Hi, we have warehouse customers whose goods sit on stands with legs, and people still drag those stands about by hand. I want a lift-top mobile robot that drives under a stand, lifts it, carries it along a taped route and sets it down. Think ten a year, mid-priced: cost counts, but not ahead of reliability.

It carries 300 kg on the move. Standing still it must also lift 1,500 kg, so we can get rollers under a full stand's feet. The stands have 700 mm clear between the legs and a flat underside 480 mm above the floor. Carry them with their feet at least 20 mm up, on a support at least 400 mm square. Bottom to top may take 20 s, and the load must stay up if the power fails. We also want each load weighed, up to 300 kg. Travel at 0.7 m/s or better, and turn on the spot within a 1.15 m circle. The floors are indoor concrete with dips up to 8 mm, and it must not lose its grip there. The route is black tape with 39 mm square codes. Keep the robot under 90 kg so that a small lift table can take it. Chargers are 24 V, and one person should be able to swap the battery.

It has to stop before it hits something ahead. The first ones run in aisles closed to people; tell me what's missing before people can work beside them under ISO 3691-4. We have lathes, mills, welding, a wood shop and printers. Suppliers nearby do casting, moulding, extrusion, laser cutting, bending, springs, gears, plating and circuit boards.

---

## What the stands and the floor ask for

- **Lift:** 1,500 kg × 9.81 = 14.7 kN, at rest.
- **Travel:** 300 kg plus the robot. The mass budget is 70 kg, but I size the springs for 80, so 380 kg rolls. Accelerating at 0.5 m/s² takes 190 N and rolling at 3% about 110 N: 300 N in all. That sizes the drives; to keep its grip in a damp dip, a loaded robot starts at only 0.2 m/s² and reaches full speed in 3.9 s.
- **Height:** below 480 mm when lowered, above 500 mm when raised and loaded.
- **Grip:** the driven wheels must press on the floor in a dip, empty or loaded.

## Choosing how it turns, lifts and grips

| Choice | Taken | Rejected, and why |
|---|---|---|
| Turning | Two driven wheels at mid-length, four casters | Steered axle: at best it pivots about its fixed axle. With that 290 mm from the middle, the far corners sweep a 1.54 m circle. Mecanum: four drives, for sideways motion that a tape route doesn't use |
| Lifting | Four screws, one motor, one chain | Scissor: with its arms at 15° it needs 14.7 / tan 15° = 55 kN of push. Four motors: four drivers to keep level under an off-centre load |
| Suspension | Sprung drives and sprung casters | Sprung drives on rigid casters: 300 N a tyre gives 0.6 × 600 = 360 N of grip, or 240 N on a damp floor at 0.4. In an 8 mm dip there, 0.4 × 2 × (300 − 8 × 12.4) = 161 N is left, too little even for 0.2 m/s² |

The chassis is 880 × 620 mm. Cutting its corners back 58 mm puts the farthest point 507 mm from the centre.

## Keeping the tyres pressed down

Each gearbox sits on a slider that runs on two Ø16 rods with ±10 mm of travel. Empty, two coil springs (118 N each) and the drive's own weight press each tyre down with 300 N.

Above about 70 kg of payload the caster springs give, and the chassis settles on two 60 N/mm polyurethane springs a side. With 300 kg it sinks 4.3 mm. Each tyre then carries 300 + 4.3 × 132 = 870 N, and grip is 0.6 × 1,740 = 1,040 N.

The tyre overhangs the rods by 65 mm and the bushes stand 54 mm apart, so each bush takes 870 × 65 / 54 / 2 = 520 N of its 2,200 N running rating.

Each wheel gets 0.76 N m × 40 × 0.92 = 28 N m. On a 100 mm radius the pair pulls 560 N against the 300 N needed. Speed is 3,000 / 40 = 75 rpm, or 0.785 m/s. The gearbox's own bearings carry 2,300 N radially.

## Lifting level, and staying up

The Tr18×4 screws don't turn; bronze nuts turn round them in heads on Ø48 columns. At a friction of 0.15 each newton of load takes 1.9 N mm, so 14.7 kN takes 28 N m. The 400 W servo and 50:1 worm give 1.27 × 50 × 0.6 × 0.95 = 36 N m. Restarting under 1,500 kg takes an efficiency of 28 / 60 = 0.47 from a worm at rest, which 50:1 rarely has: the driver needs a higher current limit. The 4.5° lead angle is below the friction angle of about 9°, so the load stays up without a brake.

One 06B chain links the four nuts. Its pull is 28 / 0.038 = 740 N. An idler on a slide takes up stretch.

Each column stands only 35 mm from the line of the nearest caster posts, which keeps bending in the 10 mm base plate small. Struts between columns, and set screws against the caster plates, turn each side into a truss. Spherical washers on the screws let the lift plate flex without cocking the nuts.

Four folded load cells carry and weigh the riser. Adjustable stops beside the columns take over from about 500 kg, an estimate to be tested.

## Making ten a year

No tooling pays at this volume, so shapes come from plate, bar and tube.

| Pieces | Material | Process |
|---|---|---|
| Base, lift, caster and motor plates | 6061-T6 | Laser cutting, then drilling and boring |
| Rim | 6063-T6 tube | Sawn with 22.5° mitres; welded, except the removable rear rail |
| Posts, uprights, legs, sliders, caster arms | 6061-T6 | Milled; dowels locate posts, uprights and legs |
| Columns, heads, kingpins, housings, wheel hubs | 6061-T6 | Turned; bearing seats in one chucking |
| Screws; nuts and guides | 42CrMo4; phosphor bronze | Turned |
| Sprockets | C45 | Laser-cut, milled |
| Caster forks | S235 | Laser-cut, bent |
| Deck, tray, sensor plate | 5052-H32 | Laser-cut; deck bent |
| Riser, top panel | Plywood | Laser-cut or sawn |
| Mast, computer case, stop box | PETG | Printed |

Bought: motors, gearboxes, bearings, ball bushes, chain, load cells, caster wheels, tyres, battery, drivers, safety relay and sensors. Two small circuit boards are our own.

## Power, leads and stopping

The 24 V, 20 Ah pack has a 70 A fuse ahead of its plug. Power goes through an isolator and a contactor to three drivers on the deck. Slotted duct carries leads round the tray and up a ramp to the deck. The load cells' lead hangs in a loop that follows the lift.

Stop button, scanner and rear range sensors act through a safety relay, which cuts drive torque, the contactor and the brake coils by wire. The brakes give 1 N m × 40 / 0.1 m = 400 N a wheel. Stopping 380 kg from 0.785 m/s then takes 0.15 m plus reaction, within a scanner field of 0.5 m.

## Building it, and getting back in

1. Screw the welded rim frames to the base; press in dowels; fit posts and the fixed battery stops.
2. Bolt on four complete casters.
3. Add uprights, rods, sliders, motors and wheels.
4. Fit the lift drive, sensor plate and tray.
5. Stand the columns in pairs with their struts; fit the deck; close and tension the chain.
6. Add lift plate, load cells, riser and top. Set the overload stops under 300 kg.
7. Slide in the battery and close the rear rail.

The 6.4 kg battery comes out rearward after two rail screws, its plug and two thumb screws. A wheel motor drops through the base: 84 mm are free between the two encoders. With its rebound screw out, a caster arm swings down for a wheel change.

## Check against the brief

| Target | Verdict |
|---|---|
| 300 kg in travel | Met by calculation: 560 N of pull and 1,040 N of grip for 300 N |
| 1,500 kg at rest | To be tested. Drive: 36 N m for 28 once moving; a restart needs the higher current limit. Wheels: if only two diagonal casters bear, 1,580 / 4 = 395 kg each of 400 |
| Under 480 mm; feet 20 mm up | Met: limit switches stop it 2 mm short of each end, at 447 mm lowered; about 507 raised with 300 kg, so 27 mm |
| 700 mm between legs | Met: 636 mm over the tyres |
| Support 400 mm square | Met: 470 mm |
| Lift in 20 s | Met: 66 mm at 4 mm/s, 16.5 s |
| Holds without power | Met: self-locking, 4.5° of lead against 5.9° even at a greased friction of 0.1 |
| Weighs to 300 kg | To be tested after calibration. With its centre 73 mm to one side, 300 kg puts 75 × (1 + 73 / 110) = 125 kg on a cell, where the stop touches and spoils the reading: its gap must grow |
| 0.7 m/s | Met: 0.785 |
| 1.15 m circle | Met: 1.014 m |
| 8 mm dips | To be tested. The driven wheels have 10 mm of downward travel, still sprung at its end. But with 300 kg on and both tyres in an 8 mm dip, each presses with at least 300 − 3.7 × 12.4 = 254 N. That leaves 305 N of grip, barely the 300 N that 0.5 m/s² takes. On a damp floor it's 0.4 × 508 = 203 N, too little, so the controller holds a loaded robot to 0.2 m/s²: 76 + 110 = 186 N. The 17 N to spare hang on a guessed friction, so the test needs a damp floor. A dip's side steeper than 17 / 508, or 1 in 30, uses them up from a standstill, so springs that keep more load on the tyres have to be worked out. An empty robot's casters don't follow a dip |
| 39 mm codes | Met: the camera sees 126 mm, about six frames a code. Following the tape is to be tested, with the line sensor at 18 and 14 mm |
| Under 90 kg | Budget 70 kg; the pieces may add up to 80. To be weighed |
| 24 V; one-person battery swap | Swap met, with a key for two screws. Charging isn't shown: ask the buyer whether the chargers suit LiFePO4 and stay under the 10 A charging fuse |
| Stops for obstacles ahead | To be tested. With 300 kg on and both tyres in a damp 8 mm dip, 203 N of grip and 110 N of rolling stop it in 0.5 × 380 × 0.785² / 313 = 0.37 m. A reaction of 0.15 s adds 0.12 m. That's 0.49 m of the scanner's 0.5 m, so this case must be tried before the field's length is fixed. Without help from rolling it's 117 / 203 + 0.12 = 0.7 m: the field must grow to at least that, plus any stand's overhang ahead of the rim |
| Mid-priced | Not costed: the parts must be priced. Reliability isn't shown either: ask the buyer for daily lifts and metres, then work out the wear |

**Missing for ISO 3691-4:** a certified safety scanner, certified sensing to the rear, anything that watches the flanks, a contact edge on the rim, a guard on the chain, warning lights and a sounder, more than one stop button, and proof of each safety function's performance level.

**Trade-offs, of which I accept all but the bare chain and the unproven riser:**
- The chain has no guard, so hands stay out until the isolator is off. That rule won't save a finger: the need is missed, and a fixed sheet guard must enclose chain and sprockets. The lowered load cells leave 12 mm above the chain for the sheet and its clearances. How the guard passes the four screws, leaves the idler its 40 mm of travel and is held has to be worked out, and it adds weight.
- The screws have no bellows, so they need cleaning.
- The line sensor hangs 18 mm above the floor, 14 mm with 300 kg, so thresholds are out.
- A plywood riser is cheap and easy to replace, but it needs a load test at 1,500 kg. Each strike washer then presses the ply with 2,450 / 397 = 6 MPa, so its grade or a bigger washer must be settled first. Hands go under the stand's feet, so the test goes on to 1.25 × 1,500 = 1,875 kg, with everyone clear and blocks under the columns: two diagonal casters alone would get 1,955 / 4 = 489 kg a wheel, of 400.

The model that follows doesn't have the guard, and the riser's proof load is still to come. No robot leaves the shop, even for closed aisles, until both are done and the gentler start is set in its controller.

design.py (build123d, millimetres) builds the pieces and their assembly, and ends with product, the parts list, where each made piece names the folder of its shop programs. Its other words: bodies: what moves as one, the first standing still; joins: how the copies of a body hold; joints: a tree, each at 0 in the pose drawn; stops: copies that meet at the end of a range; couples: gears, screws, belts and cables; rolls: how it runs on the floor; springs: their two ends; cables: drawn only; order: each copy with the way it comes from, and how far; show: about six seconds of the product at work; along: threaded on before the wire is fixed; bends: pressed aside as the other moves; carries: the load of its use; yearly: how many are made in a year; spec: the ratings, loads, sizes and flows of such a product; drives: what moves each axis; tools: tool points with their payload. Part 1 of 4:

FILE: design.py
"""Lift-top warehouse mobile robot: two sprung drive wheels, four sprung casters and a platform on four chain-linked screws.

X runs from the camera mast (front, -X) to the electronics tray, Y along the axle, Z up from the floor.
"""

from math import asin, atan2, cos, degrees, dist, pi, radians, sin, sqrt, tan

from build123d import *


# ---------------------------------------------------------------- standards
PITCH = {2.5: 0.45, 3: 0.5, 4: 0.7, 5: 0.8, 6: 1.0, 8: 1.25, 10: 1.5}  # ISO metric coarse
TAP_DRILL = {2.5: 2.05, 3: 2.5, 4: 3.3, 5: 4.2, 6: 5.0, 8: 6.8, 10: 8.5}
CLEAR = {2.5: 2.9, 3: 3.4, 4: 4.5, 5: 5.5, 6: 6.6, 8: 9.0}
CAP_HEAD = {2.5: 4.5, 3: 5.5, 4: 7, 5: 8.5, 6: 10, 8: 13, 10: 16}  # ISO 4762
COUNTERBORE = {5: 10, 6: 11, 8: 15}
SUNK_HEAD, BUTTON_HEAD = 2.24, {3: 5.7, 4: 7.6, 5: 9.5, 6: 10.5, 8: 14}  # ISO 10642 (x d), ISO 7380
HEX_HEAD = {6: (10, 4), 8: (13, 5.3)}  # ISO 4017: across flats, height
RING_GROOVE = {26: (27.2, 1.3, 1.2), 78: (81, 2.65, 2.5), 80: (83.5, 2.65, 2.5)}  # DIN 472, by bore: the groove's diameter and width, the ring's thickness
USB_A, USB_C = ((12, 4.5, 12), (16, 8, 35)), ((8.4, 2.6, 6.5), (11, 6, 22))  # a plug's shell and its body: wide, high, long
LEAD_IN, SLIP, TIGHT = 0.5, 0.04, 0.02  # chamfer; what comes off a pilot; what is added to a pressed seat
TAPPING_D, TAPPING_PILOT, TAPPING_CLEAR = 2.9, 2.3, 3.4
WOOD_D, WOOD_PILOT, WOOD_CLEAR, WOOD_DEPTH = 4, 2.8, 4.5, 26
RIVET_NUT = {4: (4, 6, 10), 5: (5, 7, 10)}  # thread, hole, length; the bulge that setting raises is left off
END_FLOAT = 0.2  # left beside a bearing's outer ring, so that no stack of lengths preloads it
DOWEL_D, DOWEL_L, DOWEL_PITCH, DOWEL_PROUD, DOWEL_HOLE = 4, 12, 9, 5, 4.1  # a pair of dowels locates and clocks each post, upright and leg
SHOULDER_SCREW = {10: (8, 13, 16, 7), 12: (10, 16, 18, 9)}  # ISO 7379: thread, its length, head's diameter and height
WASHER_T = 1.6  # M6
SIDES, CORNERS = (-1, 1), [(1, -1), (1, 1), (-1, 1), (-1, -1)]

# ---------------------------------------------------------------- chassis
LENGTH, WIDTH, CORNER = 880, 620, 58
GROUND_GAP, BASE_T = 30, 10
FLOOR = GROUND_GAP + BASE_T
NOTCH_W, NOTCH_Y = 186, 261
RIM_H, RIM_W, RIM_WALL, RIM_GAP = 35, 15, 3, 206
RIM_SIDE_SCREWS, RIM_END_SCREW = (135, 345), 170
CODE_CAMERA_X = -325
BASE_WINDOWS = [(-43, 0, 140, 380), (141, 0, 152, 176), (255, -28, 44, 120), (353, 0, 116, 176), (-188, 2, 74, 196), (CODE_CAMERA_X, 0, 122, 190), *((76, b * 160, 66, 56) for b in SIDES)]  # x, y, length, width
GATE_ACCESS = 8  # the rear rail is screwed on from above, through two holes in its top, so that the battery can pass

# ---------------------------------------------------------------- casters
CASTER_X, CASTER_Y, CASTER_HOLE = 291, 196, 168
BRIDGE_L, BRIDGE_W, BRIDGE_T, BRIDGE_Z, BRIDGE_TAIL, TAIL_CORNER = 190, 170, 10, 105, 35, 28
BRIDGE_TOP = BRIDGE_Z + BRIDGE_T
SEAT_D, SEAT_DEPTH, HOUSING_D, RECESS_D = 115, 0.5, 90, 75
POST_T, POST_W, POST_HOLES = 12, 45, 27
POST_X, POST_Y = (BRIDGE_L - POST_T) / 2, (BRIDGE_W - POST_W) / 2
# Each caster has twin wheels on a sprung arm. Its spring gives 196 N/mm and 392 N as fitted: at the wheels 64 N/mm from 224 N.
# After 5 mm a polyurethane buffer adds 275 N/mm and damps the swing. The arm meets the kingpin at 9 mm and 1900 N, which only a standing load of over 950 kg gives.
# With 300 kg the leading casters give 5 mm in travel, and 6.3 mm in a brake stop with the load's centre 200 above the top (460 N m); 7.5 mm if that stop comes as a jolt.
ROLLER_D, ROLLER_W, SLEEVE_L, TRAIL, ROLLER_BOLT = 75, 30, 33, 30, (12, 90)
ARM_W, ARM_PIVOT, ARM_EYE, ARM_BACK, ARM_BELLY, ARM_HUMP, CASTER_SINK = 26, -40, 11, 7.5, 6.5, (16, 42), 9
ARM_L, PIVOT_BOLT, PIVOT_BUSH, REBOUND_SCREW, REBOUND_HOLE = TRAIL - ARM_PIVOT, (10, 60), (14, 12, 18), (10, 50), 13
ARM_FLOAT = 0.4  # beside each pivot bush, so that the arm swings freely in the narrowest fork
ARM_SWING, ROLLER_Y = degrees(asin(CASTER_SINK / ARM_L)), (ARM_W + SLEEVE_L) / 2
FORK_T, FORK_R, FORK_TOP, FORK_BACK, FORK_EYE, FORK_SCREW, FORK_DOWEL, KINGPIN_BOSS = 4, 4, 85, -3, 14, (-16, 13), (-20, 0), (15, 4)
FORK_GAP, CASTER_SPRING_Z = PIVOT_BOLT[1] - 2 * FORK_T, ROLLER_D / 2 + ARM_BACK
CASTER_SPRING_D, CASTER_SPRING_WIRE, CASTER_SPRING_COILS, CASTER_SPRING_FREE, CASTER_SPRING_L = 26, 5, 3.5, 42, FORK_TOP - CASTER_SPRING_Z
BUFFER, BUFFER_PROUD, BUFFER_SEAT, BUFFER_POCKET = (6.5, 16, 20), 4, 3, 20  # ISO 10069-1; its pocket leaves it room to bulge
BUFFER_DEPTH = BUFFER[2] - BUFFER_PROUD
# Each swivel is one sealed double-row angular contact bearing without float. At 1500 kg, on one twin wheel, it takes 3.3 kN and 140 N m: 10 kN of its 19 kN standing.
SWIVEL_BEARING, KINGPIN_FLANGE, KINGPIN_SHOULDER, SKIRT_D, SKIRT_GAP = (60, 78, 14), (86, 4), 63, 88, 1  # 3812-2RS
# The thin bearing keeps its clearance: the housing is a light press (H7/r6), its seat is bored wider by what that press closes it, and the journal is k5.
HOUSING_PRESS, SWIVEL_SEAT, SWIVEL_JOURNAL = 0.06, SWIVEL_BEARING[1] + 0.02, SWIVEL_BEARING[0] + 0.01
SWIVEL_BEARING_Z, HOUSING_Z = FORK_TOP + 10, FORK_TOP + KINGPIN_FLANGE[1] + SKIRT_GAP
KINGPIN_CAP_Z = SWIVEL_BEARING_Z + SWIVEL_BEARING[2]

# ---------------------------------------------------------------- wheel drives; _S is the distance from the middle plane
WHEEL_D, TYRE_W, WHEEL_S, HUB_D, DISH_D, DISH_DEPTH, HUB_WEB = 200, 50, 268, 146, 108, 10, 10
AXLE_Z, WHEEL_PCD, WHEEL_PILOT, HUB_DIMPLE = WHEEL_D / 2, 88, 60, (8, 1)
PORTAL_L, PORTAL_W, PORTAL_S, PORTAL_TOP, UPRIGHT_T, UPRIGHT_FOOT, BAR_T = 232, 45, 228, 185, 16, (14, 10), 15
UPRIGHT_X, BAR_Z = (PORTAL_L - UPRIGHT_T) / 2, PORTAL_TOP - BAR_T
# Empty, the robot stands as drawn: two coil springs (6.2 N/mm, 118 N each) and the drive's own weight press each tyre down with 300 N, and follow a dip of 10 mm.
# From 70 kg of payload the casters give, and the chassis settles on two load springs a side (60 N/mm each).
# With 300 kg it stands 4.3 mm lower, with 870 N on each tyre and 500 N on each caster: at a friction of 0.6, 1040 N of grip, and 305 N m to turn on the spot against 75 of scrub.
TRAVEL, ROD_D, ROD_X, ROD_END, ROD_END_L = 10, 16, 80, 12, (8, 14)
SLIDER_L, SLIDER_T, SLIDER_EAR, SLIDER_HUMP = 196, 36, 46, (36, 18)
SLIDER_S, SLIDER_LOW, SLIDER_HIGH = PORTAL_S - SLIDER_T / 2, FLOOR + TRAVEL - AXLE_Z, BAR_Z - TRAVEL - AXLE_Z
# The tyre overhangs the rods by 65 and the bushes stand 54 apart: with 300 kg each takes 520 N, 880 N at the limit of grip and 1130 N in a sideways skid, of 2400 N standing.
BUSH_D, BUSH_L, BUSH_LIP, SPACER_BORE = 26, 36, 3, 22  # ISO 10285 series 3; a lip above the bushes, and as much for the circlip below
BUSH_Z = AXLE_Z + SLIDER_LOW + BUSH_LIP
BUSH_SPACER_L, LOAD_SPRING = AXLE_Z + SLIDER_EAR - BUSH_LIP - BUSH_Z - 2 * BUSH_L, (ROD_D + 1, 34, BAR_Z - AXLE_Z - SLIDER_EAR)
SPRING_X, SPRING_SEAT, SPRING_POCKET, SPRING_RECESS = 52, 18, 21, 3
SPRING_D, SPRING_WIRE, SPRING_COILS, SPRING_FREE, SPRING_L = 20, 2.5, 12, 74, BAR_Z + SPRING_RECESS - AXLE_Z - SPRING_SEAT
FLANGE_FACE_S, FLANGE_D, FLANGE_T, PILOT_L = WHEEL_S + TYRE_W - DISH_DEPTH - HUB_WEB, 104, 12, 3.5
FLANGE_S, REDUCER_S = FLANGE_FACE_S - FLANGE_T, SLIDER_S + SLIDER_T
# A two-stage wheel gearbox carries the wheel on its own bearings. Its body passes through the slider, and its nose lies in the hub.
REDUCER_L, REDUCER_D, REDUCER_FLANGE, REDUCER_PCD, REDUCER_NOSE = 105, 78, (98, 8), 88, 70
OUTPUT_D, OUTPUT_PCD, OUTPUT_PILOT, OUTPUT_DOWEL, OUTPUT_THREAD, OUTPUT_GRIP = 50, 40, 25, (6, 16), 13, 9  # ISO 9409-1-40-4-M6
FRAME, MOTOR_PILOT, MOTOR_PCD = 60, 50, 70  # the standard frame 60 of all three motors
MOTOR_S, MOTOR_L, BRAKE_L, ENCODER_L, WHEEL_RATIO = FLANGE_S - REDUCER_L, 95, 28, 16, 40  # 84 mm are free between the two encoders, to draw a motor

# ---------------------------------------------------------------- deck
DECK_L, DECK_W, DECK_H, DECK_T, DECK_LIP, DECK_SCREW = 192, 500, 29, 3, 24, (82, 214)
DECK_TOP = PORTAL_TOP + DECK_H
LIFT_DRIVER_AT, LIFT_DRIVER, LIFT_DRIVER_FEET = (-25, -74), (150, 52, 91), [(-56, 32), (56, 32)]
FAN_AT, FAN_D = (-18, 32), 46
WHEEL_DRIVER_AT, WHEEL_DRIVER, WHEEL_DRIVER_FEET = [(-20, 30), (-20, 96)], (110, 56, 32), [(-61, 0), (61, 0)]
CONTACTOR_AT, CONTACTOR_FEET = (-45, 152), [(-29, 0), (29, 0)]
RESISTOR_AT, RESISTOR_FEET = (-40, 222), [(-29, 0), (29, 0)]
BUS_AT, BUS_FEET, GROMMET_AT, GROMMET_HOLE = (5, -18), [(-31, 0), (31, 0)], (-62, -17), 28
FLAG_AT, FLAG_Z, FLAG_D, SWITCH_GAP, SWITCH_L, SWITCH_NUT, SWITCH_PLAY = (32, 186), 270, 10, 2, 50, 6, 8
SWITCH_X, SWITCH_POST, SWITCH_HOLES, BRACKET_T = 8, (10, 30), 20, 2
SWITCH_FEET = [(SWITCH_X, FLAG_AT[1] + side * SWITCH_HOLES / 2) for side in SIDES]
CLIP_H, CLIP_BORE, TRUNK_Y = 7, 9, -139
DECK_CLIPS = [(a * (DECK_L - DECK_LIP - 4) / 2, b * TRUNK_Y) for a, b in CORNERS]
DUCT, DUCT_WALL, DUCT_LID, DUCT_SLOT, DUCT_PITCH, DECK_DUCT_X, DECK_DUCT_L = 25, 1.5, 4, 4, 8, 64.5, 320
RAMP_Y, RAMP_ANGLE, RAMP_L, RAMP_X, RAMP_FLAT = -20, 30, 100, 97, 19
RAMP_FEET = [(RAMP_X - 12, RAMP_Y + side * 7) for side in SIDES]
# The battery lies on the base plate between stops. With the rear rail off, its plug lifted through the tray's large grommet and the rear stop's thumb screws out, it is drawn out under the tray by its handle.
BATTERY_X, BATTERY = 143, (190, 216, 96)
BATTERY_END, BATTERY_STOP_H, FOAM = BATTERY_X + BATTERY[0] / 2, 32, (45, 28, 4)  # the foam is 6 thick when free
HANDLE, HANDLE_AT, BATTERY_PLUG, BATTERY_PLUG_AT = (26, 84, 12), (-6, 62), (40, 36, 16), (-78, 60)
PACK_FUSE, PACK_FUSE_AT = (12, 58, 20), (-72, 32)  # the main fuse sits on the pack, ahead of its socket
FOAM_X = BATTERY_X - BATTERY[0] / 2 - FOAM[2]
BATTERY_STOPS = [(FOAM_X - POST_T / 2, 0, 0), *((BATTERY_X - 13, side * (BATTERY[1] + POST_T + 1) / 2, 90) for side in SIDES), (BATTERY_END + POST_W / 2, 62, 90)]  # x, y, turn

# ---------------------------------------------------------------- lift
COLUMN_X, COLUMN_Y, COLUMN_D, COLUMN_TOP = 167, 180, 48, 204
COLUMN_BORE, COLUMN_PILOT, COLUMN_PCD, DRAIN = 26, 18, 36, 12
# Each side of the chassis is a truss: base plate below, and above it the caster plates, a set screw through each column, and a strut from column to column.
BUTT_Z, BUTT_SCREW = BRIDGE_Z + BRIDGE_T / 2, (10, 25)
STRUT_Z, STRUT_D, STRUT_PIN, STRUT_PIN_L, STRUT_SPOT, STRUT_SOCKET, STRUT_JACK, STUD_L = 172, 16, 8, 6, (17, 2), (8.2, 9), 12, 30
STRUT_X = COLUMN_X - COLUMN_D / 2 + STRUT_SPOT[1]
DOWN, UP = 40, 30
HEAD_Z, HEAD_STEP, HEAD_H, HEAD_LOW_D, HEAD_D, HEAD_EDGE = 200, 30, 52, 96, 128, 3
THRUST, RADIAL = (40, 60, 13), (50, 80, 16)  # 51108, 6010-2RS
CIRCLIP = RING_GROOVE[RADIAL[1]]
THRUST_Z, CARRIER_FLANGE = HEAD_Z + 14, 3
RADIAL_Z = THRUST_Z + THRUST[2] + CARRIER_FLANGE
CIRCLIP_Z, CARRIER_Z = RADIAL_Z + RADIAL[2], THRUST_Z + 6
SPROCKET_Z, SPROCKET_T, TEETH, SPROCKET_D, SPROCKET_PCD = 278, 5, 25, 80, 39
CHAIN_PITCH, CHAIN_ROLLER, CHAIN_INSIDE, CHAIN_PLATE, CHAIN_HEIGHT, ROLLER_SEAT, TOOTH_RELIEF = 9.525, 6.35, 5.72, 1.2, 8.2, 3.25, 1.2  # ISO 606 06B-1
RELIEF_R = SPROCKET_D / 2 - sqrt(CHAIN_PITCH ** 2 - (CHAIN_PITCH - TOOTH_RELIEF) ** 2)  # from here each tooth's sides are rounded off, at a radius of one pitch
NUT_D, NUT_FLANGE_D, NUT_FLANGE_T, NUT_L = 28, 48, 7, 40
NUT_Z, CARRIER_TOP = SPROCKET_Z + SPROCKET_T - NUT_L, SPROCKET_Z - NUT_FLANGE_T
SCREW_D, LEAD, SCREW_ROOT, NUT_BORE, NUT_ROOT, FLANK = 18, 4, 13.5, 14, 18.5, 15  # ISO 2904 Tr18x4
SCREW_TIP, NUT_TIP = 1.4, 1.5  # width of each groove at its root
THREAD_Z, SHANK_D, SPIGOT_D, PIN_D, PIN_HOLE = 210, 13, 10, 4, 3.97  # a 5/32 inch reamer gives the pin its press
GUIDE_H, GUIDE_SOCKET = 12, 4
GUIDE_Z = HEAD_Z + 4 - UP - GUIDE_H
SCREW_Z = GUIDE_Z + GUIDE_H - GUIDE_SOCKET
BLOCK, BLOCK_SCREW = (38, 32, 13), 13
# Each block rocks on a spherical washer, and spigot and pin have play for it: the plate's flexing doesn't bend the screws or cock the nuts.
BALL_D, BALL_R, BALL_H, BALL_CENTRE, BLOCK_PIN_Z, ROCK_PLAY = 21, 15, 6.5, 15.7, 8, 0.5  # DIN 6319 C and D for M10
PLATE_Z, PLATE_T, PLATE_WINDOW = 361, 10, (180, 320)
PLATE_L, PLATE_W, BLOCK_Z = 2 * COLUMN_X + BLOCK[0], 2 * COLUMN_Y + BLOCK[1], PLATE_Z - BLOCK[2]
SHOULDER_Z = BLOCK_Z - BALL_H
# The chain has no guard. It runs at 0.24 m/s, and only while the lift moves: keep hands out of the robot until the isolator is off.
DRIVE_AT, IDLER_Y, IDLER_TEETH, LINKS = (-155, -62), 0, 15, 182
MOUNT_Z, MOUNT_T, WORM_PCD, WORM_PILOT, WORM_OFFSET, WORM_H, WORM_RATIO, WORM_SHAFT = 218, 10, 75, 60, 40, 74, 50, 18  # size 040 worm reducer
MOUNT_OUTLINE = [(-190, -130), (-108, -130), (-108, 50), (-230, 72), (-266, 72), (-252, -68)]
LEG_T, LEG_W, LEG_HOLES, LEGS = 12, 45, 27, [(-155, -120, 0), (-242, -30, 90), (-134, 25, 90)]
DRIVE_HUB_Z, SERVO_L, WORM_FACE = 240, 118, 68
# A jack screw, threaded up to its head, draws the idler's slide forward. Its 40 mm take up 46 mm of chain, 2.4% beyond the new length; both clamp screws stand clear of chain and idler.
SLIDE_T, SLIDE_SLACK, SLIDE_TRAVEL, SLIDE_EDGE, SLIDE_SCREWS = 12, -191, 40, 14, [(-196, 31), (-174, 31)]
JACK_AT, JACK_BLOCK, JACK_HOLES, JACK_L = (-254, 51), (12, 32), 22, 65
BEAM, BEAM_X, BEAM_Y, BEAM_Z = (150, 36, 48), 122, 110, 338
BEAM_PAD, BEAM_BOLTS, BEAM_SCREW, BEAM_GAP, RISER_HOLE = (53, 1), (11, 43), 27, 2, 8  # the plywood may swell round its bolts, which are drawn up to only 2 N m
BEAM_SLOT, BEAM_SLOT_END, BEAM_WINDOW, BEAM_GLAND = 7, 125, (90, 12, 36), (136, 18)
RISER, RISER_FLOOR, RISER_WALL, RIB_Y = (350, 380, 82), 12, 15, 80
RISER_Z, RISER_SCREW = BEAM_Z + BEAM[2] + BEAM_PAD[1], 125
# Under 300 kg the lift plate and the load cells close the gap over each overload stop by 0.9 to 1.2 mm. With that load on, each stop is screwed up to a 0.8 feeler gauge and locked,
# which takes out the errors of plate and plywood: the riser stands on the stops from 500 kg.
OVERLOAD_AT, OVERLOAD_GAP, OVERLOAD_STOP, STRIKE, RISER_WINDOW = (163, 159), 2, (8, 16), (8.4, 24, 2), (270, 120)
OVERLOAD_Z = RISER_Z - STRIKE[2] - OVERLOAD_GAP - HEX_HEAD[OVERLOAD_STOP[0]][1]
TOP, TOP_T, FACING_T = 470, 15, 1
TOP_Z = RISER_Z + RISER[2]
AMPLIFIER_AT, AMPLIFIER_FEET, PLATE_CLIP_AT = (135, 0), [(0, -31), (0, 31)], (-125, 0)

# ---------------------------------------------------------------- tray and front deck
TRAY_X, TRAY_L, TRAY_W, TRAY_T, TRAY_TOP = 310, 220, 434, 3, 150
TRAY_Z, DUCT_X = TRAY_TOP - TRAY_T, (TRAY_L - DUCT) / 2
CASE_AT, CASE, CASE_WALL, CASE_WINDOW, CASE_WINDOW_AT = (294, -137), (100, 102, 42), 2.4, (40, 46), (-17, 8)
CASE_NOTCH, CASE_NOTCH_X = (22, 10), 9
CASE_FEET = [(-CASE[0] / 2 - 6, -14), (CASE[0] / 2 + 6, -41), (34, CASE[1] / 2 + 6)]
COMPUTER_AT, COMPUTER_FEET = (284, -137), [(a * 24.5, -10 + b * 29) for a, b in CORNERS]  # 49 x 58 pattern
COMPUTER, COMPUTER_LIFT, PORT_FACE, PORTS, SUPPLY_PORT = (56, 85), 5, 44, [(-17, 17), (1, 17)], (-26, 8.2)  # the USB sockets' x and z, the supply socket's y and z
ISOLATOR_AT, ISOLATOR_BODY, ISOLATOR_FEET = (370, -125), (44, 44, 28), [(0, -27), (0, 27)]
FUSE_AT, FUSE, FUSE_FEET = (296, -24), (44, 24, 20), [(-27, 0), (27, 0)]  # 57 from the computer's sockets, where a plug needs 47
PLUG_GROMMET_AT, PLUG_GROMMET_HOLE, TRAY_CLIP_AT = (357, -54), 50, (355, -91)  # the battery's plug passes it
STOP_X, STOP_BOX, STOP_WALL = 398, (44, 58, 58), 3
STOP_HOLE, STOP_NOTCH, STOP_CONTACTS = 22.3, (3.2, 24.1), (30, 40, 36)  # IEC 60947-5-1 mounting hole with its notch
STOP_FEET = [(a * 11, a * (STOP_BOX[1] / 2 - 4.5)) for a in SIDES]
STATION_AT, STATION, STATION_FEET, STATION_PITCH, RESET_TRAVEL = (374, 74), (26, 56, 22), [(0, -34), (0, 34)], 28, 2  # reset button and brake release
SAFETY_AT, SAFETY_RELAY, SAFETY_FEET = (292, 164), (114, 99, 22.5), [(-63, 0), (63, 0)]  # under the tray
BOARD_T, BOARD_LIFT, BOARD_EDGE = 1.6, 20, 5
CONTROL_AT, CONTROL_BOARD, POWER_AT, POWER_BOARD = (305, 128), (100, 110), (305, 32), (100, 70)
POWER_PLUGS = {"J1": (-40, 0), "J2": (40, -12), "J3": (40, 12)}
CONTROL_PLUGS = {"J1": (40, -34), "J2": (40, 12), "J3": (40, 34), "J4": (-40, -34), "J5": (-40, -12), "J6": (-40, 10), "J7": (-8, -46), "J8": (40, -11), "J9": (-40, 32), "J10": (11, -46)}
RANGER_AT, RANGER_FEET, RANGER_EAR, PLUG_Y = [(386, side * 140) for side in SIDES], [(0, -19), (0, 19)], 3.5, -52  # the range sensors' plastic ears are drawn up to only 1 N m
FLAT_CLIP, FLAT_CLIPS = (16, 16, 5), [(398, side * 60) for side in SIDES]  # under the tray, above the battery's way out
TRAY_GROMMET_AT, TRAY_GROMMET_HOLE = (374, 179), 16
FRONT_T, FRONT_X, FRONT_EAR, FRONT_W, FRONT_NOSE, FRONT_SCREW = 3, (-430, -254), -372, 270, 50, (28, 74)
FRONT_TOP = BRIDGE_TOP + FRONT_T
SCANNER_X, SCANNER_PCD, RADIO_AT, HUB_AT = -390, 50, (-349, -114), (-291, -116)
MAST_X, MAST, MAST_FEET, CAMERA_FACE, CAMERA_TILT, CAMERA_D, CAMERA_SEAT = -314, (40, 40, 164), [(a * 12, b * 12) for a, b in CORNERS], (-62, 126), 37, 18, 22
CAMERA_SLOT, CAMERA_BROW, INSERT = 4.5, 17, (3, 4, 4)  # the slot is on the far side; the insert's thread, diameter and length
FRONT_GROMMET_AT, MAST_CLIP_Z = (-291, -48), 230  # its bore passes a USB plug
# The code camera looks through a window in the base from 95 above the floor, 90 with 300 kg. It sees 126 mm, and has a 39 mm label whole in six frames at full speed.
CODE_CAMERA, CODE_EAR, CODE_LENS, CODE_FEET = (44, 44, 12), 3, (34, 5), [(0, -27), (0, 27)]
LINE_X, LINE_FEET = -402, [(0, -60), (0, 60)]

UPWARD, DOWNWARD = (Align.CENTER, Align.CENTER, Align.MIN), (Align.CENTER, Align.CENTER, Align.MAX)
FLIP, TOWARD_X, FROM_X = Rot(180, 0, 0), Rot(0, 90, 0), Rot(0, -90, 0)


# ---------------------------------------------------------------- patterns and features
def ring_of(pcd, count, start=0):
    return [(pcd / 2 * cos(radians(start + k * 360 / count)), pcd / 2 * sin(radians(start + k * 360 / count))) for k in range(count)]


def about(centre, points):
    return [(centre[0] + x, centre[1] + y) for x, y in points]


def on(z, points):
    """Places that look up at height z."""
    return [Pos(x, y, z) for x, y in points]


def under(z, points):
    """Places that look down at height z."""
    return [Pos(x, y, z) * FLIP for x, y in points]


def board_holes(size):
    return [(a * (size[0] / 2 - BOARD_EDGE), b * (size[1] / 2 - BOARD_EDGE)) for a, b in CORNERS]


def half_section(*corners):
    """The half section of a turned piece, from its corners: (diameter, z) or (diameter, z, chamfer)."""
    spots, points = [Vector(c[0] / 2, c[1]) for c in corners], []
    for k, corner in enumerate(corners):
        ways = [(spots[j % len(spots)] - spots[k]).normalized() for j in (k - 1, k + 1)]
        points += [spots[k] + way * corner[2] for way in ways] if len(corner) > 2 else [spots[k]]
    with BuildSketch(Plane.XZ) as section:
        with BuildLine():
            Polyline(*points, close=True)
        make_face()
    return section.sketch


def bush_section(bore, outside, length, edge=LEAD_IN):
    return half_section((bore, 0, edge), (outside, 0, edge), (outside, length, edge), (bore, length, edge))


def folded_section(plane, thickness, radius, *corners):
    """Sheet of one thickness along a line through its middle, with one inside radius."""
    spots = [Vector(*corner) for corner in corners]
    lefts = [Vector(0, 0, 1).cross(b - a).normalized() for a, b in zip(spots, spots[1:])]
    mitres = [(a + b) * (thickness / 2 / (1 + a.dot(b))) for a, b in zip(lefts[:1] + lefts, lefts + lefts[-1:])]
    with BuildSketch(plane) as section:
        with BuildLine():
            Polyline(*(p + m for p, m in zip(spots, mitres)), *(p - m for p, m in zip(spots[::-1], mitres[::-1])), close=True)
        make_face()
        for spot, mitre, before, after in zip(spots[1:], mitres[1:], lefts, lefts[1:]):
            inward = mitre if before.cross(after).Z > 0 else -mitre
            fillet(section.vertices().sort_by_distance(spot + inward)[0], radius)
            fillet(section.vertices().sort_by_distance(spot - inward)[0], radius + thickness)
    return section.sketch


def tapped(size, depth):
    """A blind thread, drilled two pitches deeper."""
    Hole(size / 2, depth)
    Hole(TAP_DRILL[size] / 2, depth + 2 * PITCH[size])


def countersunk(size, depth):
    CounterSinkHole(CLEAR[size] / 2, SUNK_HEAD * size / 2, depth, 90)


def counterbored(size, sunk, depth):
    Hole(CLEAR[size] / 2, depth)
    Hole(COUNTERBORE[size] / 2, sunk)


def lead_in(d):
    """The chamfer at a bore's mouth."""
    Cone(d / 2 - LEAD_IN, d / 2 + LEAD_IN, 2 * LEAD_IN, align=DOWNWARD, mode=Mode.SUBTRACT)


def dowel_hole():
    """A slip fit in a bar's foot."""
    Hole(DOWEL_HOLE / 2, DOWEL_PROUD + 1)
    lead_in(DOWEL_HOLE)


def keyway(bore, width, length):
    """DIN 6885 keyway through a hub, toward +X."""
    Box(bore / 2 + {5: 2.3, 6: 2.8}[width], width, length, align=(Align.MIN, Align.CENTER, Align.MIN), mode=Mode.SUBTRACT)


def thread_turn(root, crest, tip):
    """One turn of a right-hand trapezoidal groove, which starts on +X at z = 0."""
    mouth = tip + abs(crest - root) * tan(radians(FLANK))
    with BuildPart() as turn:
        with BuildLine() as path:
            Helix(LEAD, LEAD, (root + crest) / 4)
        sweep(half_section((root, -tip / 2), (crest, -mouth / 2), (crest, mouth / 2), (root, tip / 2)), path.line, is_frenet=True)
    return turn.part


def pitch_radius(teeth):
    return CHAIN_PITCH / 2 / sin(pi / teeth)


def sprocket_outline(teeth, outside):
    """ISO 606 gaps, a little wider than the least: a roller seat of 138 - 90 / z degrees, and a flank that runs on from it."""
    r, seat, flank_r = pitch_radius(teeth), (138 - 90 / teeth) / 2, 0.13 * CHAIN_ROLLER * (teeth + 2)
    polar = lambda centre, length, angle: (centre[0] + length * cos(radians(angle)), centre[1] + length * sin(radians(angle)))
    flank = [polar(polar((r, 0), ROLLER_SEAT + flank_r, 180 - seat), flank_r, degrees(run / flank_r) - seat) for run in (0, 2, 4)]
    other = [(x, -y) for x, y in flank]
    with BuildSketch() as gap:
        with BuildLine():
            ThreePointArc(other[0], (r - ROLLER_SEAT, 0), flank[0])
            ThreePointArc(*flank)
            Polyline(flank[2], (r + 6, 0), other[2])
            ThreePointArc(*other)
        make_face()
    with BuildSketch() as wheel:
        Circle(outside / 2)
        with PolarLocations(0, teeth):
            add(gap.sketch, mode=Mode.SUBTRACT)
    return wheel.sketch


# ---------------------------------------------------------------- the chain's run
def chain_run(idler_x):
    """Each wheel as (centre, teeth, radius, heading in, wrap, straight that follows), and the links in all. The drive sprocket lies outside the loop."""
    wheels = [((a * COLUMN_X, b * COLUMN_Y), TEETH, 1) for a, b in CORNERS]
    wheels[3:3] = [((idler_x, IDLER_Y), IDLER_TEETH, 1), (DRIVE_AT, TEETH, -1)]
    spans = []
    for (p, n, s), (q, m, t) in zip(wheels, wheels[1:] + wheels[:1]):
        skew = asin((t * pitch_radius(m) - s * pitch_radius(n)) / dist(p, q))
        spans.append((atan2(q[1] - p[1], q[0] - p[0]) - skew, dist(p, q) * cos(skew)))
    run = [(p, n, s * pitch_radius(n), spans[k - 1][0], s * (spans[k][0] - spans[k - 1][0]) % (2 * pi), spans[k][1]) for k, (p, n, s) in enumerate(wheels)]
    return run, sum(wrap * n / (2 * pi) + straight / CHAIN_PITCH for _, n, _, _, wrap, straight in run)


def tight_idler():
    """Where the idler stands when the chain is taut."""
    taut, slack = -215, -170
    for _ in range(30):
        middle = (taut + slack) / 2
        taut, slack = (middle, slack) if chain_run(middle)[1] > LINKS else (taut, middle)
    return taut


def chain_pins(run):
    """The pins' places, and each wheel's turn that puts its gaps under them."""
    pins, turns, ahead = [], [], 0
    for (x, y), teeth, r, heading, wrap, straight in run:
        step, way = 2 * pi / teeth, 1 if r > 0 else -1
        place = lambda h: (x + r * sin(h), y - r * cos(h))
        turns.append(degrees((heading + way * (ahead * step - pi / 2) + step / 2) % step - step / 2))
        while ahead * step < wrap:
            pins.append(place(heading + way * ahead * step))
            ahead += 1
        ahead, out = ahead - wrap / step, heading + way * wrap
        while ahead * CHAIN_PITCH < straight:
            pins.append((place(out)[0] + ahead * CHAIN_PITCH * cos(out), place(out)[1] + ahead * CHAIN_PITCH * sin(out)))
            ahead += 1
        ahead -= straight / CHAIN_PITCH
    return pins[:LINKS], turns


IDLER_AT = (tight_idler(), IDLER_Y)
PINS, WHEEL_TURNS = chain_pins(chain_run(IDLER_AT[0])[0])

# ---------------------------------------------------------------- hole patterns that two pieces share
CASTERS = [(a * CASTER_X, b * CASTER_Y) for a, b in CORNERS]
COLUMNS = [(a * COLUMN_X, b * COLUMN_Y) for a, b in CORNERS]
POSTS = [(a * POST_X, b * POST_Y) for a, b in CORNERS]
POST_PAIR = [(0, side * POST_HOLES / 2) for side in SIDES]
POST_SCREWS = [p for post in POSTS for p in about(post, POST_PAIR)]
DOWEL_PAIR = [(0, side * DOWEL_PITCH / 2) for side in SIDES]
RIM_SCREWS = [(a * x, b * (WIDTH - RIM_W) / 2) for a in SIDES for b in SIDES for x in RIM_SIDE_SCREWS] + [((RIM_W - LENGTH) / 2, b * RIM_END_SCREW) for b in SIDES]
GATE_SCREWS = [((LENGTH - RIM_W) / 2, b * RIM_END_SCREW) for b in SIDES]
FORK_SCREWS = [(FORK_SCREW[0], side * FORK_SCREW[1]) for side in SIDES]
COLUMN_SCREWS = ring_of(COLUMN_PCD, 4, 45)
UPRIGHTS = [(a * UPRIGHT_X, b * PORTAL_S) for b in SIDES for a in SIDES]
PORTAL_SCREWS = [p for upright in UPRIGHTS for p in about(upright, POST_PAIR)]
FOOT_SCREW_X = (UPRIGHT_T + UPRIGHT_FOOT[0]) / 2
FOOT_SCREWS = [p for b in SIDES for a in SIDES for p in about((a * (UPRIGHT_X + FOOT_SCREW_X), b * PORTAL_S), POST_PAIR)]
RODS = [(a * ROD_X, b * PORTAL_S) for b in SIDES for a in SIDES]
SPRINGS = [(a * SPRING_X, b * PORTAL_S) for b in SIDES for a in SIDES]
REDUCER_SCREWS = ring_of(REDUCER_PCD, 6)
OUTPUT_SCREWS, OUTPUT_PIN = ring_of(OUTPUT_PCD, 4, 45), (0, OUTPUT_PCD / 2)
MOTOR_SCREWS = ring_of(MOTOR_PCD, 4, -45)
JACK_SCREWS = ring_of(JACK_HOLES, 2, 90)
BASE_DOWELS = [*(p for caster in CASTERS for post in about(caster, POSTS) for p in about(post, DOWEL_PAIR)), *(p for upright in UPRIGHTS for p in about(upright, DOWEL_PAIR)),
               *(p for x, y, turn in LEGS for p in about((x, y), ring_of(DOWEL_PITCH, 2, turn)))]
LEG_SCREWS = [p for x, y, turn in LEGS for p in about((x, y), ring_of(LEG_HOLES, 2, turn))]
WORM_SCREWS = ring_of(WORM_PCD, 4, 45)
SPROCKET_SCREWS = ring_of(SPROCKET_PCD, 6, 30)
BLOCK_SCREWS = [p for column in COLUMNS for p in about(column, ring_of(2 * BLOCK_SCREW, 2))]
BEAM_BOLT_HOLES = [(a * (BEAM_X + x), b * BEAM_Y) for a, b in CORNERS for x in BEAM_BOLTS]
RISER_BOLTS = [(a * (BEAM_X + BEAM_SCREW), b * BEAM_Y) for a, b in CORNERS]
OVERLOAD_STOPS = [(a * OVERLOAD_AT[0], b * OVERLOAD_AT[1]) for a, b in CORNERS]
WALL_X, WALL_Y = (RISER[0] - RISER_WALL) / 2, (RISER[1] - RISER_WALL) / 2
WALL_SCREWS = [p for a, b in CORNERS for p in ((a * RISER_SCREW, b * WALL_Y), (a * WALL_X, b * RISER_SCREW))]
RIB_SCREWS = [(a * RISER_SCREW, b * RIB_Y) for a, b in CORNERS]
BATTERY_STOP_SCREWS = [p for x, y, turn in BATTERY_STOPS for p in about((x, y), ring_of(POST_HOLES, 2, turn + 90))]
DECK_SCREWS = [(a * DECK_SCREW[0], b * DECK_SCREW[1]) for a, b in CORNERS]
DECK_UNIT_SCREWS = [*about(LIFT_DRIVER_AT, LIFT_DRIVER_FEET), *(p for at in WHEEL_DRIVER_AT for p in about(at, WHEEL_DRIVER_FEET)), *about(CONTACTOR_AT, CONTACTOR_FEET), *about(BUS_AT, BUS_FEET), *about(RESISTOR_AT, RESISTOR_FEET)]
TRAY_LEGS = [(TRAY_X + a * DUCT_X, b * CASTER_Y) for a, b in CORNERS]
TRAY_SCREWS = [p for leg in TRAY_LEGS for p in about(leg, POST_PAIR)]
TRAY_DOWELS = [p for leg in sorted(TRAY_LEGS, key=lambda leg: leg[1]) for p in about(leg, DOWEL_PAIR)]
TRAY_UNIT_SCREWS = about(ISOLATOR_AT, ISOLATOR_FEET) + about(FUSE_AT, FUSE_FEET) + about(CASE_AT, CASE_FEET) + about(STATION_AT, STATION_FEET)
UNDER_TRAY_SCREWS, RANGER_SCREWS = about(SAFETY_AT, SAFETY_FEET), [p for sensor in RANGER_AT for p in about(sensor, RANGER_FEET)]
BOARD_SCREWS = about(CONTROL_AT, board_holes(CONTROL_BOARD)) + about(POWER_AT, board_holes(POWER_BOARD))
BOX_SCREWS = about((STOP_X, 0), STOP_FEET)
FRONT_SCREWS = [(a * FRONT_SCREW[0] - CASTER_X, b * (CASTER_Y - FRONT_SCREW[1])) for a, b in CORNERS]
SCANNER_SCREWS, CODE_SCREWS = ring_of(SCANNER_PCD, 3), about((CODE_CAMERA_X, 0), CODE_FEET)
FOOT_T = 3  # mounting flanges of the bought electrical units


# ---------------------------------------------------------------- chassis
def make_base_plate():
    with BuildPart() as plate:
        with BuildSketch() as plan:
            Rectangle(LENGTH, WIDTH)
            chamfer(plan.vertices(), CORNER)
            with Locations(*((0, side * WIDTH / 2) for side in SIDES)):
                RectangleRounded(NOTCH_W, WIDTH - 2 * NOTCH_Y, 6, mode=Mode.SUBTRACT)
            with Locations(*CASTERS):
                Circle(CASTER_HOLE / 2, mode=Mode.SUBTRACT)
            for x, y, length, width in BASE_WINDOWS:
                with Locations((x, y)):
                    RectangleRounded(length, width, 12, mode=Mode.SUBTRACT)
        extrude(amount=BASE_T)
        threads = {6: [p for caster in CASTERS for p in about(caster, POST_SCREWS)] + FOOT_SCREWS, 4: BATTERY_STOP_SCREWS + GATE_SCREWS + about((LINE_X, 0), LINE_FEET)}
        for size, points in threads.items():
            with Locations(*points):
                Hole(size / 2)
        for size, points in ((COLUMN_PILOT, COLUMNS), (ROD_END, RODS), (DOWEL_D, BASE_DOWELS)):
            with Locations(*on(BASE_T, points)):
                Hole(size / 2)
                lead_in(size)
        with Locations(*under(0, RIM_SCREWS)):
            countersunk(5, BASE_T)
        with Locations(*under(0, [p for column in COLUMNS for p in about(column, COLUMN_SCREWS)] + LEG_SCREWS)):
            countersunk(6, BASE_T)
    return plate.part


MITRE = 22.5
RIM_SHORT = RIM_W / 2 * tan(radians(MITRE))  # a mitre shortens the tube's middle line by this
SIDE_RAIL_L, END_RAIL_L, CORNER_RAIL_L = LENGTH / 2 - CORNER - RIM_SHORT - RIM_GAP / 2, WIDTH - 2 * CORNER - 2 * RIM_SHORT, CORNER / cos(pi / 4) - 2 * RIM_SHORT


def rim_tube(length, start, end, screws):
    """Along X from 0, the chassis's outside toward -Y; start and end are mitres."""
    with BuildPart() as tube:
        with BuildSketch(Plane.YZ.offset(-RIM_W)):
            Rectangle(RIM_W, RIM_H)
            Rectangle(RIM_W - 2 * RIM_WALL, RIM_H - 2 * RIM_WALL, mode=Mode.SUBTRACT)
        extrude(amount=length + 2 * RIM_W)
        split(bisect_by=Plane((0, 0, 0), z_dir=(1, -tan(radians(start)), 0)))
        split(bisect_by=Plane((length, 0, 0), z_dir=(-1, -tan(radians(end)), 0)))
        for x in screws:
            with Locations((x, 0, -RIM_H / 2)):
                Hole(RIVET_NUT[5][1] / 2, RIM_WALL)
    return tube.part


def make_side_rail_a():
    return rim_tube(SIDE_RAIL_L, 0, MITRE, [x - RIM_GAP / 2 for x in RIM_SIDE_SCREWS])


def make_side_rail_b():
    return rim_tube(SIDE_RAIL_L, MITRE, 0, [SIDE_RAIL_L + RIM_GAP / 2 - x for x in RIM_SIDE_SCREWS])


def make_corner_rail():
    return rim_tube(CORNER_RAIL_L, MITRE, MITRE, [])


def make_end_rail():
    return rim_tube(END_RAIL_L, MITRE, MITRE, [END_RAIL_L / 2 + side * RIM_END_SCREW for side in SIDES])


def make_gate_rail():
    """The rear rail. Its screws bear on its lower wall, and a knock wedges it between the corner rails."""
    with BuildPart() as rail:
        add(rim_tube(END_RAIL_L, MITRE, MITRE, []))
        with Locations(*on(RIM_H / 2, about((END_RAIL_L / 2, 0), ring_of(2 * RIM_END_SCREW, 2)))):
            Hole(CLEAR[4] / 2)
            Hole(GATE_ACCESS / 2, RIM_WALL)
    return rail.part


# ---------------------------------------------------------------- casters
def caster_plate(tail, threads, dowels=()):
    with BuildPart() as plate:
        with BuildSketch() as plan:
            with Locations((tail / 2, 0)):
                Rectangle(BRIDGE_L + tail, BRIDGE_W)
            if tail:
                chamfer(plan.vertices().group_by(Axis.X)[-1], TAIL_CORNER)
            fillet(plan.vertices(), 2)
        extrude(amount=BRIDGE_T)
        with Locations((0, 0, BRIDGE_T)):
            Hole(HOUSING_D / 2)
            Hole(SEAT_D / 2, SEAT_DEPTH)
        with Locations(*POST_SCREWS):
            Hole(CLEAR[6] / 2)
        with Locations(*threads):
            Hole(4 / 2)
        for x, y in dowels:
            with Locations((x, y, BRIDGE_T)):
                Hole(DOWEL_D / 2)
                lead_in(DOWEL_D)
    return plate.part


def make_front_caster_plate():
    return caster_plate(0, [(side * FRONT_SCREW[0], FRONT_SCREW[1]) for side in SIDES])


def make_rear_caster_plate():
    return caster_plate(BRIDGE_TAIL, *([(x - CASTER_X, y - CASTER_Y) for x, y in points if y > 0] for points in (TRAY_SCREWS, TRAY_DOWELS)))


def post(height, size, dowelled=True):
    with BuildPart() as bar:
        Box(POST_T, POST_W, height, align=UPWARD)
        with Locations(*POST_PAIR):
            Hole(CLEAR[size] / 2)
        if dowelled:
            with Locations(*under(0, DOWEL_PAIR)):
                dowel_hole()
    return bar.part


def make_post():
    return post(BRIDGE_Z - FLOOR, 6)


def make_tray_leg():
    return post(TRAY_Z - BRIDGE_TOP, 4)


def make_battery_stop():
    return post(BATTERY_STOP_H, 4, False)


def make_swivel_housing():
    """Pressed up into the caster plate; the load holds it against its flange. The bearing lies between its shoulder and a circlip, and its skirt closes on the kingpin's flange."""
    seat, shoulder, flange, top = (z - HOUSING_Z for z in (SWIVEL_BEARING_Z, KINGPIN_CAP_Z, BRIDGE_Z, BRIDGE_TOP - SEAT_DEPTH))
    bore, spigot = SWIVEL_SEAT, HOUSING_D + HOUSING_PRESS
    groove, width, _ = RING_GROOVE[SWIVEL_BEARING[1]]
    with BuildPart() as housing:
        revolve(half_section((bore, 0, LEAD_IN), (SKIRT_D, 0, LEAD_IN), (SKIRT_D, flange - 5), (102, flange - 5, LEAD_IN), (102, flange), (spigot, flange), (spigot, top, LEAD_IN),
                             (RECESS_D, top, 1), (RECESS_D, shoulder), (bore, shoulder), (bore, seat), (groove, seat), (groove, seat - width), (bore, seat - width)), Axis.Z)
    return housing.part


def make_kingpin():
    """Its flange shields the bearing from the wheels' dirt. Its underside seats the caster's spring, round the boss, and takes the arm's buffer."""
    seat, top = SWIVEL_BEARING_Z - FORK_TOP, KINGPIN_CAP_Z - FORK_TOP - 0.1
    journal, (flange, rim), (boss, low) = SWIVEL_JOURNAL, KINGPIN_FLANGE, KINGPIN_BOSS
    with BuildPart() as pin:
        revolve(half_section((0, -low), (boss, -low, LEAD_IN), (boss, 0), (flange, 0, LEAD_IN), (flange, rim, LEAD_IN), (KINGPIN_SHOULDER, rim), (KINGPIN_SHOULDER, seat),
                             (journal, seat), (journal, top, LEAD_IN), (0, top)), Axis.Z)
        Hole(8 / 2)
        with Locations(*under(0, FORK_SCREWS)):
            tapped(6, 14)
        with Locations(FORK_DOWEL):
            Hole(DOWEL_D / 2)
    return pin.part


KINGPIN_CAP_T = 3.5


def make_kingpin_cap():
    with BuildPart() as cap:
        revolve(half_section((CLEAR[8], 0), (KINGPIN_SHOULDER + 1, 0), (KINGPIN_SHOULDER + 1, 1), (RECESS_D - 5, 1), (RECESS_D - 5, KINGPIN_CAP_T, 1), (CLEAR[8], KINGPIN_CAP_T)), Axis.Z)
    return cap.part

def make_fork():
    """The crown's top is z = 0. It carries the arm's pivot, ahead of the swivel's axis."""
    leg, pivot, front = (FORK_GAP + FORK_T) / 2, ROLLER_D / 2 - FORK_TOP, ARM_PIVOT - FORK_EYE
    with BuildPart() as fork:
        extrude(folded_section(Plane.YZ, FORK_T, FORK_R, (-leg, -FORK_TOP), (-leg, -FORK_T / 2), (leg, -FORK_T / 2), (leg, -FORK_TOP)), amount=60, both=True)
        with BuildSketch(Plane.XZ) as side:
            Polygon((front, 1), (front, pivot - ARM_EYE), (ARM_PIVOT + FORK_EYE, pivot - ARM_EYE), (FORK_BACK, -14), (FORK_BACK, 1), align=None)
            fillet(side.vertices().group_by(Axis.Y)[0], 10)
            with Locations((ARM_PIVOT, pivot)):
                Circle(PIVOT_BOLT[0] / 2, mode=Mode.SUBTRACT)
        extrude(amount=FORK_GAP, both=True, mode=Mode.INTERSECT)
        Hole(CASTER_SPRING_D / 2 + 1.5, FORK_T)
        with Locations(*FORK_SCREWS):
            Hole(CLEAR[6] / 2, FORK_T)
        with Locations(FORK_DOWEL):
            Hole(DOWEL_HOLE / 2, FORK_T)
    return fork.part


HUMP_TOP = Rot(0, ARM_SWING, 0) * Pos(sum(ARM_HUMP) / 2 - ARM_PIVOT, 0, FORK_TOP - ROLLER_D / 2)  # from the arm's pivot


def make_caster_arm():
    """From its pivot along X to the wheels' bolt. The hump over that bolt holds the buffer, and at the end of the swing lies flat under the kingpin."""
    spring, eye = -ARM_PIVOT, ARM_EYE + 2
    hump = [tuple(Vector(spring + x, FORK_TOP - ROLLER_D / 2).rotate(Axis.Z, -ARM_SWING))[:2] for x in ARM_HUMP]
    with BuildPart() as arm:
        with BuildSketch(Plane.XZ) as side:
            Polygon((-ARM_EYE, -ARM_EYE), (ARM_EYE, -ARM_EYE), (spring - 15, -ARM_BELLY), (spring + 13, -ARM_BELLY), (ARM_L - 8, -eye), (ARM_L + eye, -eye), (ARM_L + eye, eye), hump[1], hump[0],
                    (spring + 18, ARM_BACK), (spring - 15, ARM_BACK), (ARM_EYE, ARM_EYE), (-ARM_EYE, ARM_EYE), align=None)
            fillet([v for v in side.vertices() if v.Y <= eye], 6)
            for x, d in ((0, PIVOT_BUSH[0]), (ARM_L, ROLLER_BOLT[0])):
                with Locations((x, 0)):
                    Circle(d / 2, mode=Mode.SUBTRACT)
        extrude(amount=ARM_W / 2, both=True)
        for x, d in ((0, PIVOT_BUSH[0]), (ARM_L, ROLLER_BOLT[0])):
            with Locations(*(Pos(x, side * ARM_W / 2) * Rot(-side * 90, 0, 0) for side in SIDES)):
                lead_in(d)
        with Locations((spring, 0)):
            Hole(REBOUND_HOLE / 2)
        with Locations(HUMP_TOP):
            Cylinder(BUFFER[1] / 2, BUFFER_DEPTH, align=DOWNWARD, mode=Mode.SUBTRACT)
            Cylinder(BUFFER_POCKET / 2, BUFFER_DEPTH - BUFFER_SEAT, align=DOWNWARD, mode=Mode.SUBTRACT)
    return arm.part


def make_pivot_bush():
    """Pressed into the arm up to its collar, which keeps the arm in the fork's middle."""
    (shank, length, collar), bore, out = PIVOT_BUSH, PIVOT_BOLT[0] + 0.1, (FORK_GAP - ARM_W) / 2 - ARM_FLOAT
    with BuildPart() as bush:
        revolve(half_section((bore, -length), (shank + 0.08, -length, LEAD_IN), (shank + 0.08, 0), (collar, 0), (collar, out, LEAD_IN), (bore, out)), Axis.Z)
    return bush.part


def coil(outside, wire, length):
    with BuildPart() as spring:
        Cylinder(outside / 2, length, align=UPWARD)
        Hole(outside / 2 - wire)
    return spring.part


def make_caster_spring():
    return coil(CASTER_SPRING_D, CASTER_SPRING_WIRE, CASTER_SPRING_L)


ROLLER_HUB = ROLLER_W / 2 - 1


def make_caster_wheel():
    with BuildPart() as wheel:
        revolve(half_section((16.1, -ROLLER_HUB), (52, -ROLLER_HUB), (56, -ROLLER_W / 2), (ROLLER_D, -ROLLER_W / 2, 3), (ROLLER_D, ROLLER_W / 2, 3), (56, ROLLER_W / 2), (52, ROLLER_HUB), (16.1, ROLLER_HUB)), Axis.Z)
    return wheel.part


def make_caster_sleeve():
    """The wheel's inner rings and their spacer, clamped against the arm."""
    end, ring, bore = SLEEVE_L / 2, ROLLER_HUB + 0.1, ROLLER_BOLT[0]
    with BuildPart() as sleeve:
        revolve(half_section((bore, -end), (20, -end), (20, -ring), (16, -ring), (16, ring), (20, ring), (20, end), (bore, end)), Axis.Z)
    return sleeve.part


# ---------------------------------------------------------------- wheel drives
def make_upright():
    """Its foot points away from the slider, along +X."""
    with BuildPart() as upright:
        Box(UPRIGHT_T, PORTAL_W, BAR_Z - FLOOR, align=UPWARD)
        with Locations((FOOT_SCREW_X, 0)):
            Box(UPRIGHT_FOOT[0], PORTAL_W, UPRIGHT_FOOT[1], align=UPWARD)
            with Locations(*POST_PAIR):
                Hole(CLEAR[6] / 2)
        with Locations(*on(BAR_Z - FLOOR, POST_PAIR)):
            tapped(6, 19)
        with Locations(*under(0, DOWEL_PAIR)):
            dowel_hole()
    return upright.part


def make_top_bar():
    """With the slider on its lower stop, the rods' ends enter 5 mm and the screws 7 mm before the bar meets the springs."""
    with BuildPart() as bar:
        Box(PORTAL_L, PORTAL_W, BAR_T, align=UPWARD)
        with Locations(*on(BAR_T, [p for a in SIDES for p in about((a * UPRIGHT_X, 0), POST_PAIR)])):
            counterbored(6, 6.5, BAR_T)
        with Locations(*under(0, ring_of(2 * ROD_X, 2))):
            Hole(ROD_END / 2)
            lead_in(ROD_END)
        with Locations(*under(0, ring_of(2 * SPRING_X, 2))):
            Hole(SPRING_POCKET / 2, SPRING_RECESS)
        with Locations(*((a * DECK_SCREW[0], PORTAL_S - DECK_SCREW[1]) for a in SIDES)):
            Hole(4 / 2)
    return bar.part


def make_guide_rod():
    """Its ends float in their holes, so that the two rods settle to the slider's bushes."""
    length, end, (low, high) = BAR_Z - FLOOR, ROD_END - 0.1, ROD_END_L
    with BuildPart() as rod:
        revolve(half_section((0, -low), (end, -low, 1), (end, 0), (ROD_D, 0, LEAD_IN), (ROD_D, length, 1), (end, length), (end, length + high, 1), (0, length + high)), Axis.Z)
    return rod.part


def make_spring():
    return coil(SPRING_D, SPRING_WIRE, SPRING_L)


def beside_axle(x, y, way):
    """A place each side of the axle in the slider's middle plane, which looks up (way 1) or down (-1)."""
    return [Pos(a * x, y, SLIDER_T / 2) * Rot(-90 * way, 0, 0) for a in SIDES]


def slider_blank():
    half, (foot, crest) = SLIDER_L / 2, SLIDER_HUMP
    with BuildPart() as slider:
        with BuildSketch() as face:
            Polygon((-half, SLIDER_LOW), (half, SLIDER_LOW), (half, SLIDER_EAR), (foot, SLIDER_EAR), (crest, SLIDER_HIGH), (-crest, SLIDER_HIGH), (-foot, SLIDER_EAR), (-half, SLIDER_EAR), align=None)
            fillet([v for v in face.vertices() if abs(v.X) < half], 9)
        extrude(amount=SLIDER_T)
        with Locations((0, 0, SLIDER_T)):
            Hole(REDUCER_D / 2)
            lead_in(REDUCER_D)
            with Locations(*REDUCER_SCREWS):
                tapped(5, 14)
        with Locations(*beside_axle(ROD_X, SLIDER_LOW, -1)):
            Hole(ROD_D / 2 + 1)
            Hole(BUSH_D / 2, SLIDER_EAR - BUSH_LIP - SLIDER_LOW)
            lead_in(BUSH_D)
        with Locations(*beside_axle(SPRING_X, SLIDER_EAR, 1)):
            Hole(SPRING_POCKET / 2, SLIDER_EAR - SPRING_SEAT)
    return slider.part


def make_slider():
    """On the axle's line, Z outward and Y up. Its foot and its hump are the suspension's stops. The bushes go in from below, over a circlip."""
    groove, width, _ = RING_GROOVE[BUSH_D]
    with BuildPart() as slider:
        add(slider_blank())
        with Locations(*beside_axle(ROD_X, SLIDER_LOW + BUSH_LIP, -1)):
            Cylinder(groove / 2, width, align=UPWARD, mode=Mode.SUBTRACT)
    return slider.part


def make_ball_bush():
    return make_ring(ROD_D + SLIP, BUSH_D - SLIP / 2, BUSH_L, LEAD_IN)


def make_bush_spacer():
    return make_ring(SPACER_BORE, BUSH_D - 0.2, BUSH_SPACER_L, LEAD_IN)


def make_wheel_flange():
    """Between the gearbox's output and the hub, with a pilot into each."""
    inner, outer, top = OUTPUT_PILOT - SLIP, WHEEL_PILOT - SLIP, FLANGE_T + PILOT_L
    with BuildPart() as flange:
        revolve(half_section((0, -PILOT_L), (inner, -PILOT_L, LEAD_IN), (inner, 0), (FLANGE_D, 0, 1), (FLANGE_D, FLANGE_T, LEAD_IN), (outer, FLANGE_T), (outer, top, LEAD_IN), (0, top)), Axis.Z)
        with Locations(*on(top, OUTPUT_SCREWS)):
            counterbored(6, top - OUTPUT_GRIP, top)
        with Locations(OUTPUT_PIN):
            Hole(OUTPUT_DOWEL[0] / 2)
        with Locations(*ring_of(WHEEL_PCD, 6, 45)):
            Hole(6 / 2)
    return flange.part


def make_wheel_hub():
    web, dish = FLANGE_FACE_S - WHEEL_S, TYRE_W - DISH_DEPTH
    with BuildPart() as hub:
        revolve(half_section((0, web + 4), (WHEEL_PILOT, web + 4), (WHEEL_PILOT, web, LEAD_IN), (HUB_D - 9, web), (HUB_D - 9, 0, 1), (HUB_D, 0, 1), (HUB_D, TYRE_W, 1),
                             (DISH_D + 2, TYRE_W), (DISH_D - 6, dish), (0, dish)), Axis.Z)
        with Locations((0, 0, dish)):
            Hole(HUB_DIMPLE[0] / 2, HUB_DIMPLE[1])
        with Locations(*ring_of(WHEEL_PCD, 6, 45)):
            Hole(CLEAR[6] / 2)
    return hub.part


def make_tyre():
    with BuildPart() as tyre:
        Cylinder(WHEEL_D / 2, TYRE_W, align=UPWARD)
        fillet(tyre.edges().filter_by(GeomType.CIRCLE), 6)
        Hole(HUB_D / 2 - 0.02)
    return tyre.part


NOSE_L, SUN_D = FLANGE_S - REDUCER_S, 10
OUTPUT_COLLAR = (58, 17, 30)  # the output's bearings: diameter, from and to


def make_wheel_reducer():
    """The face that bears on the slider is z = 0; the two planet stages fill the 50 mm between the motor's shaft and the output."""
    back, body, (flange, rim), (collar, near, far) = MOTOR_S - REDUCER_S, REDUCER_D - SLIP, REDUCER_FLANGE, OUTPUT_COLLAR
    with BuildPart() as case:
        revolve(half_section((MOTOR_PILOT, back), (body, back, LEAD_IN), (body, 0), (flange, 0), (flange, rim, LEAD_IN), (REDUCER_NOSE, rim), (REDUCER_NOSE, NOSE_L - 3, 1), (OUTPUT_D + 0.1, NOSE_L - 3),
                             (OUTPUT_D + 0.1, far + 0.05), (collar + 0.1, far + 0.05), (collar + 0.1, near - 0.05), (SUN_D + 0.1, near - 0.05), (SUN_D + 0.1, back + 35.1), (30, back + 35.1),
                             (30, back + 4.9), (22, back + 4.9), (22, back + 3.5), (MOTOR_PILOT, back + 3.5)), Axis.Z)
        with Locations(*REDUCER_SCREWS):
            Hole(CLEAR[5] / 2)
        with Locations(*under(back, MOTOR_SCREWS)):
            Hole(4 / 2, 12)
    return case.part
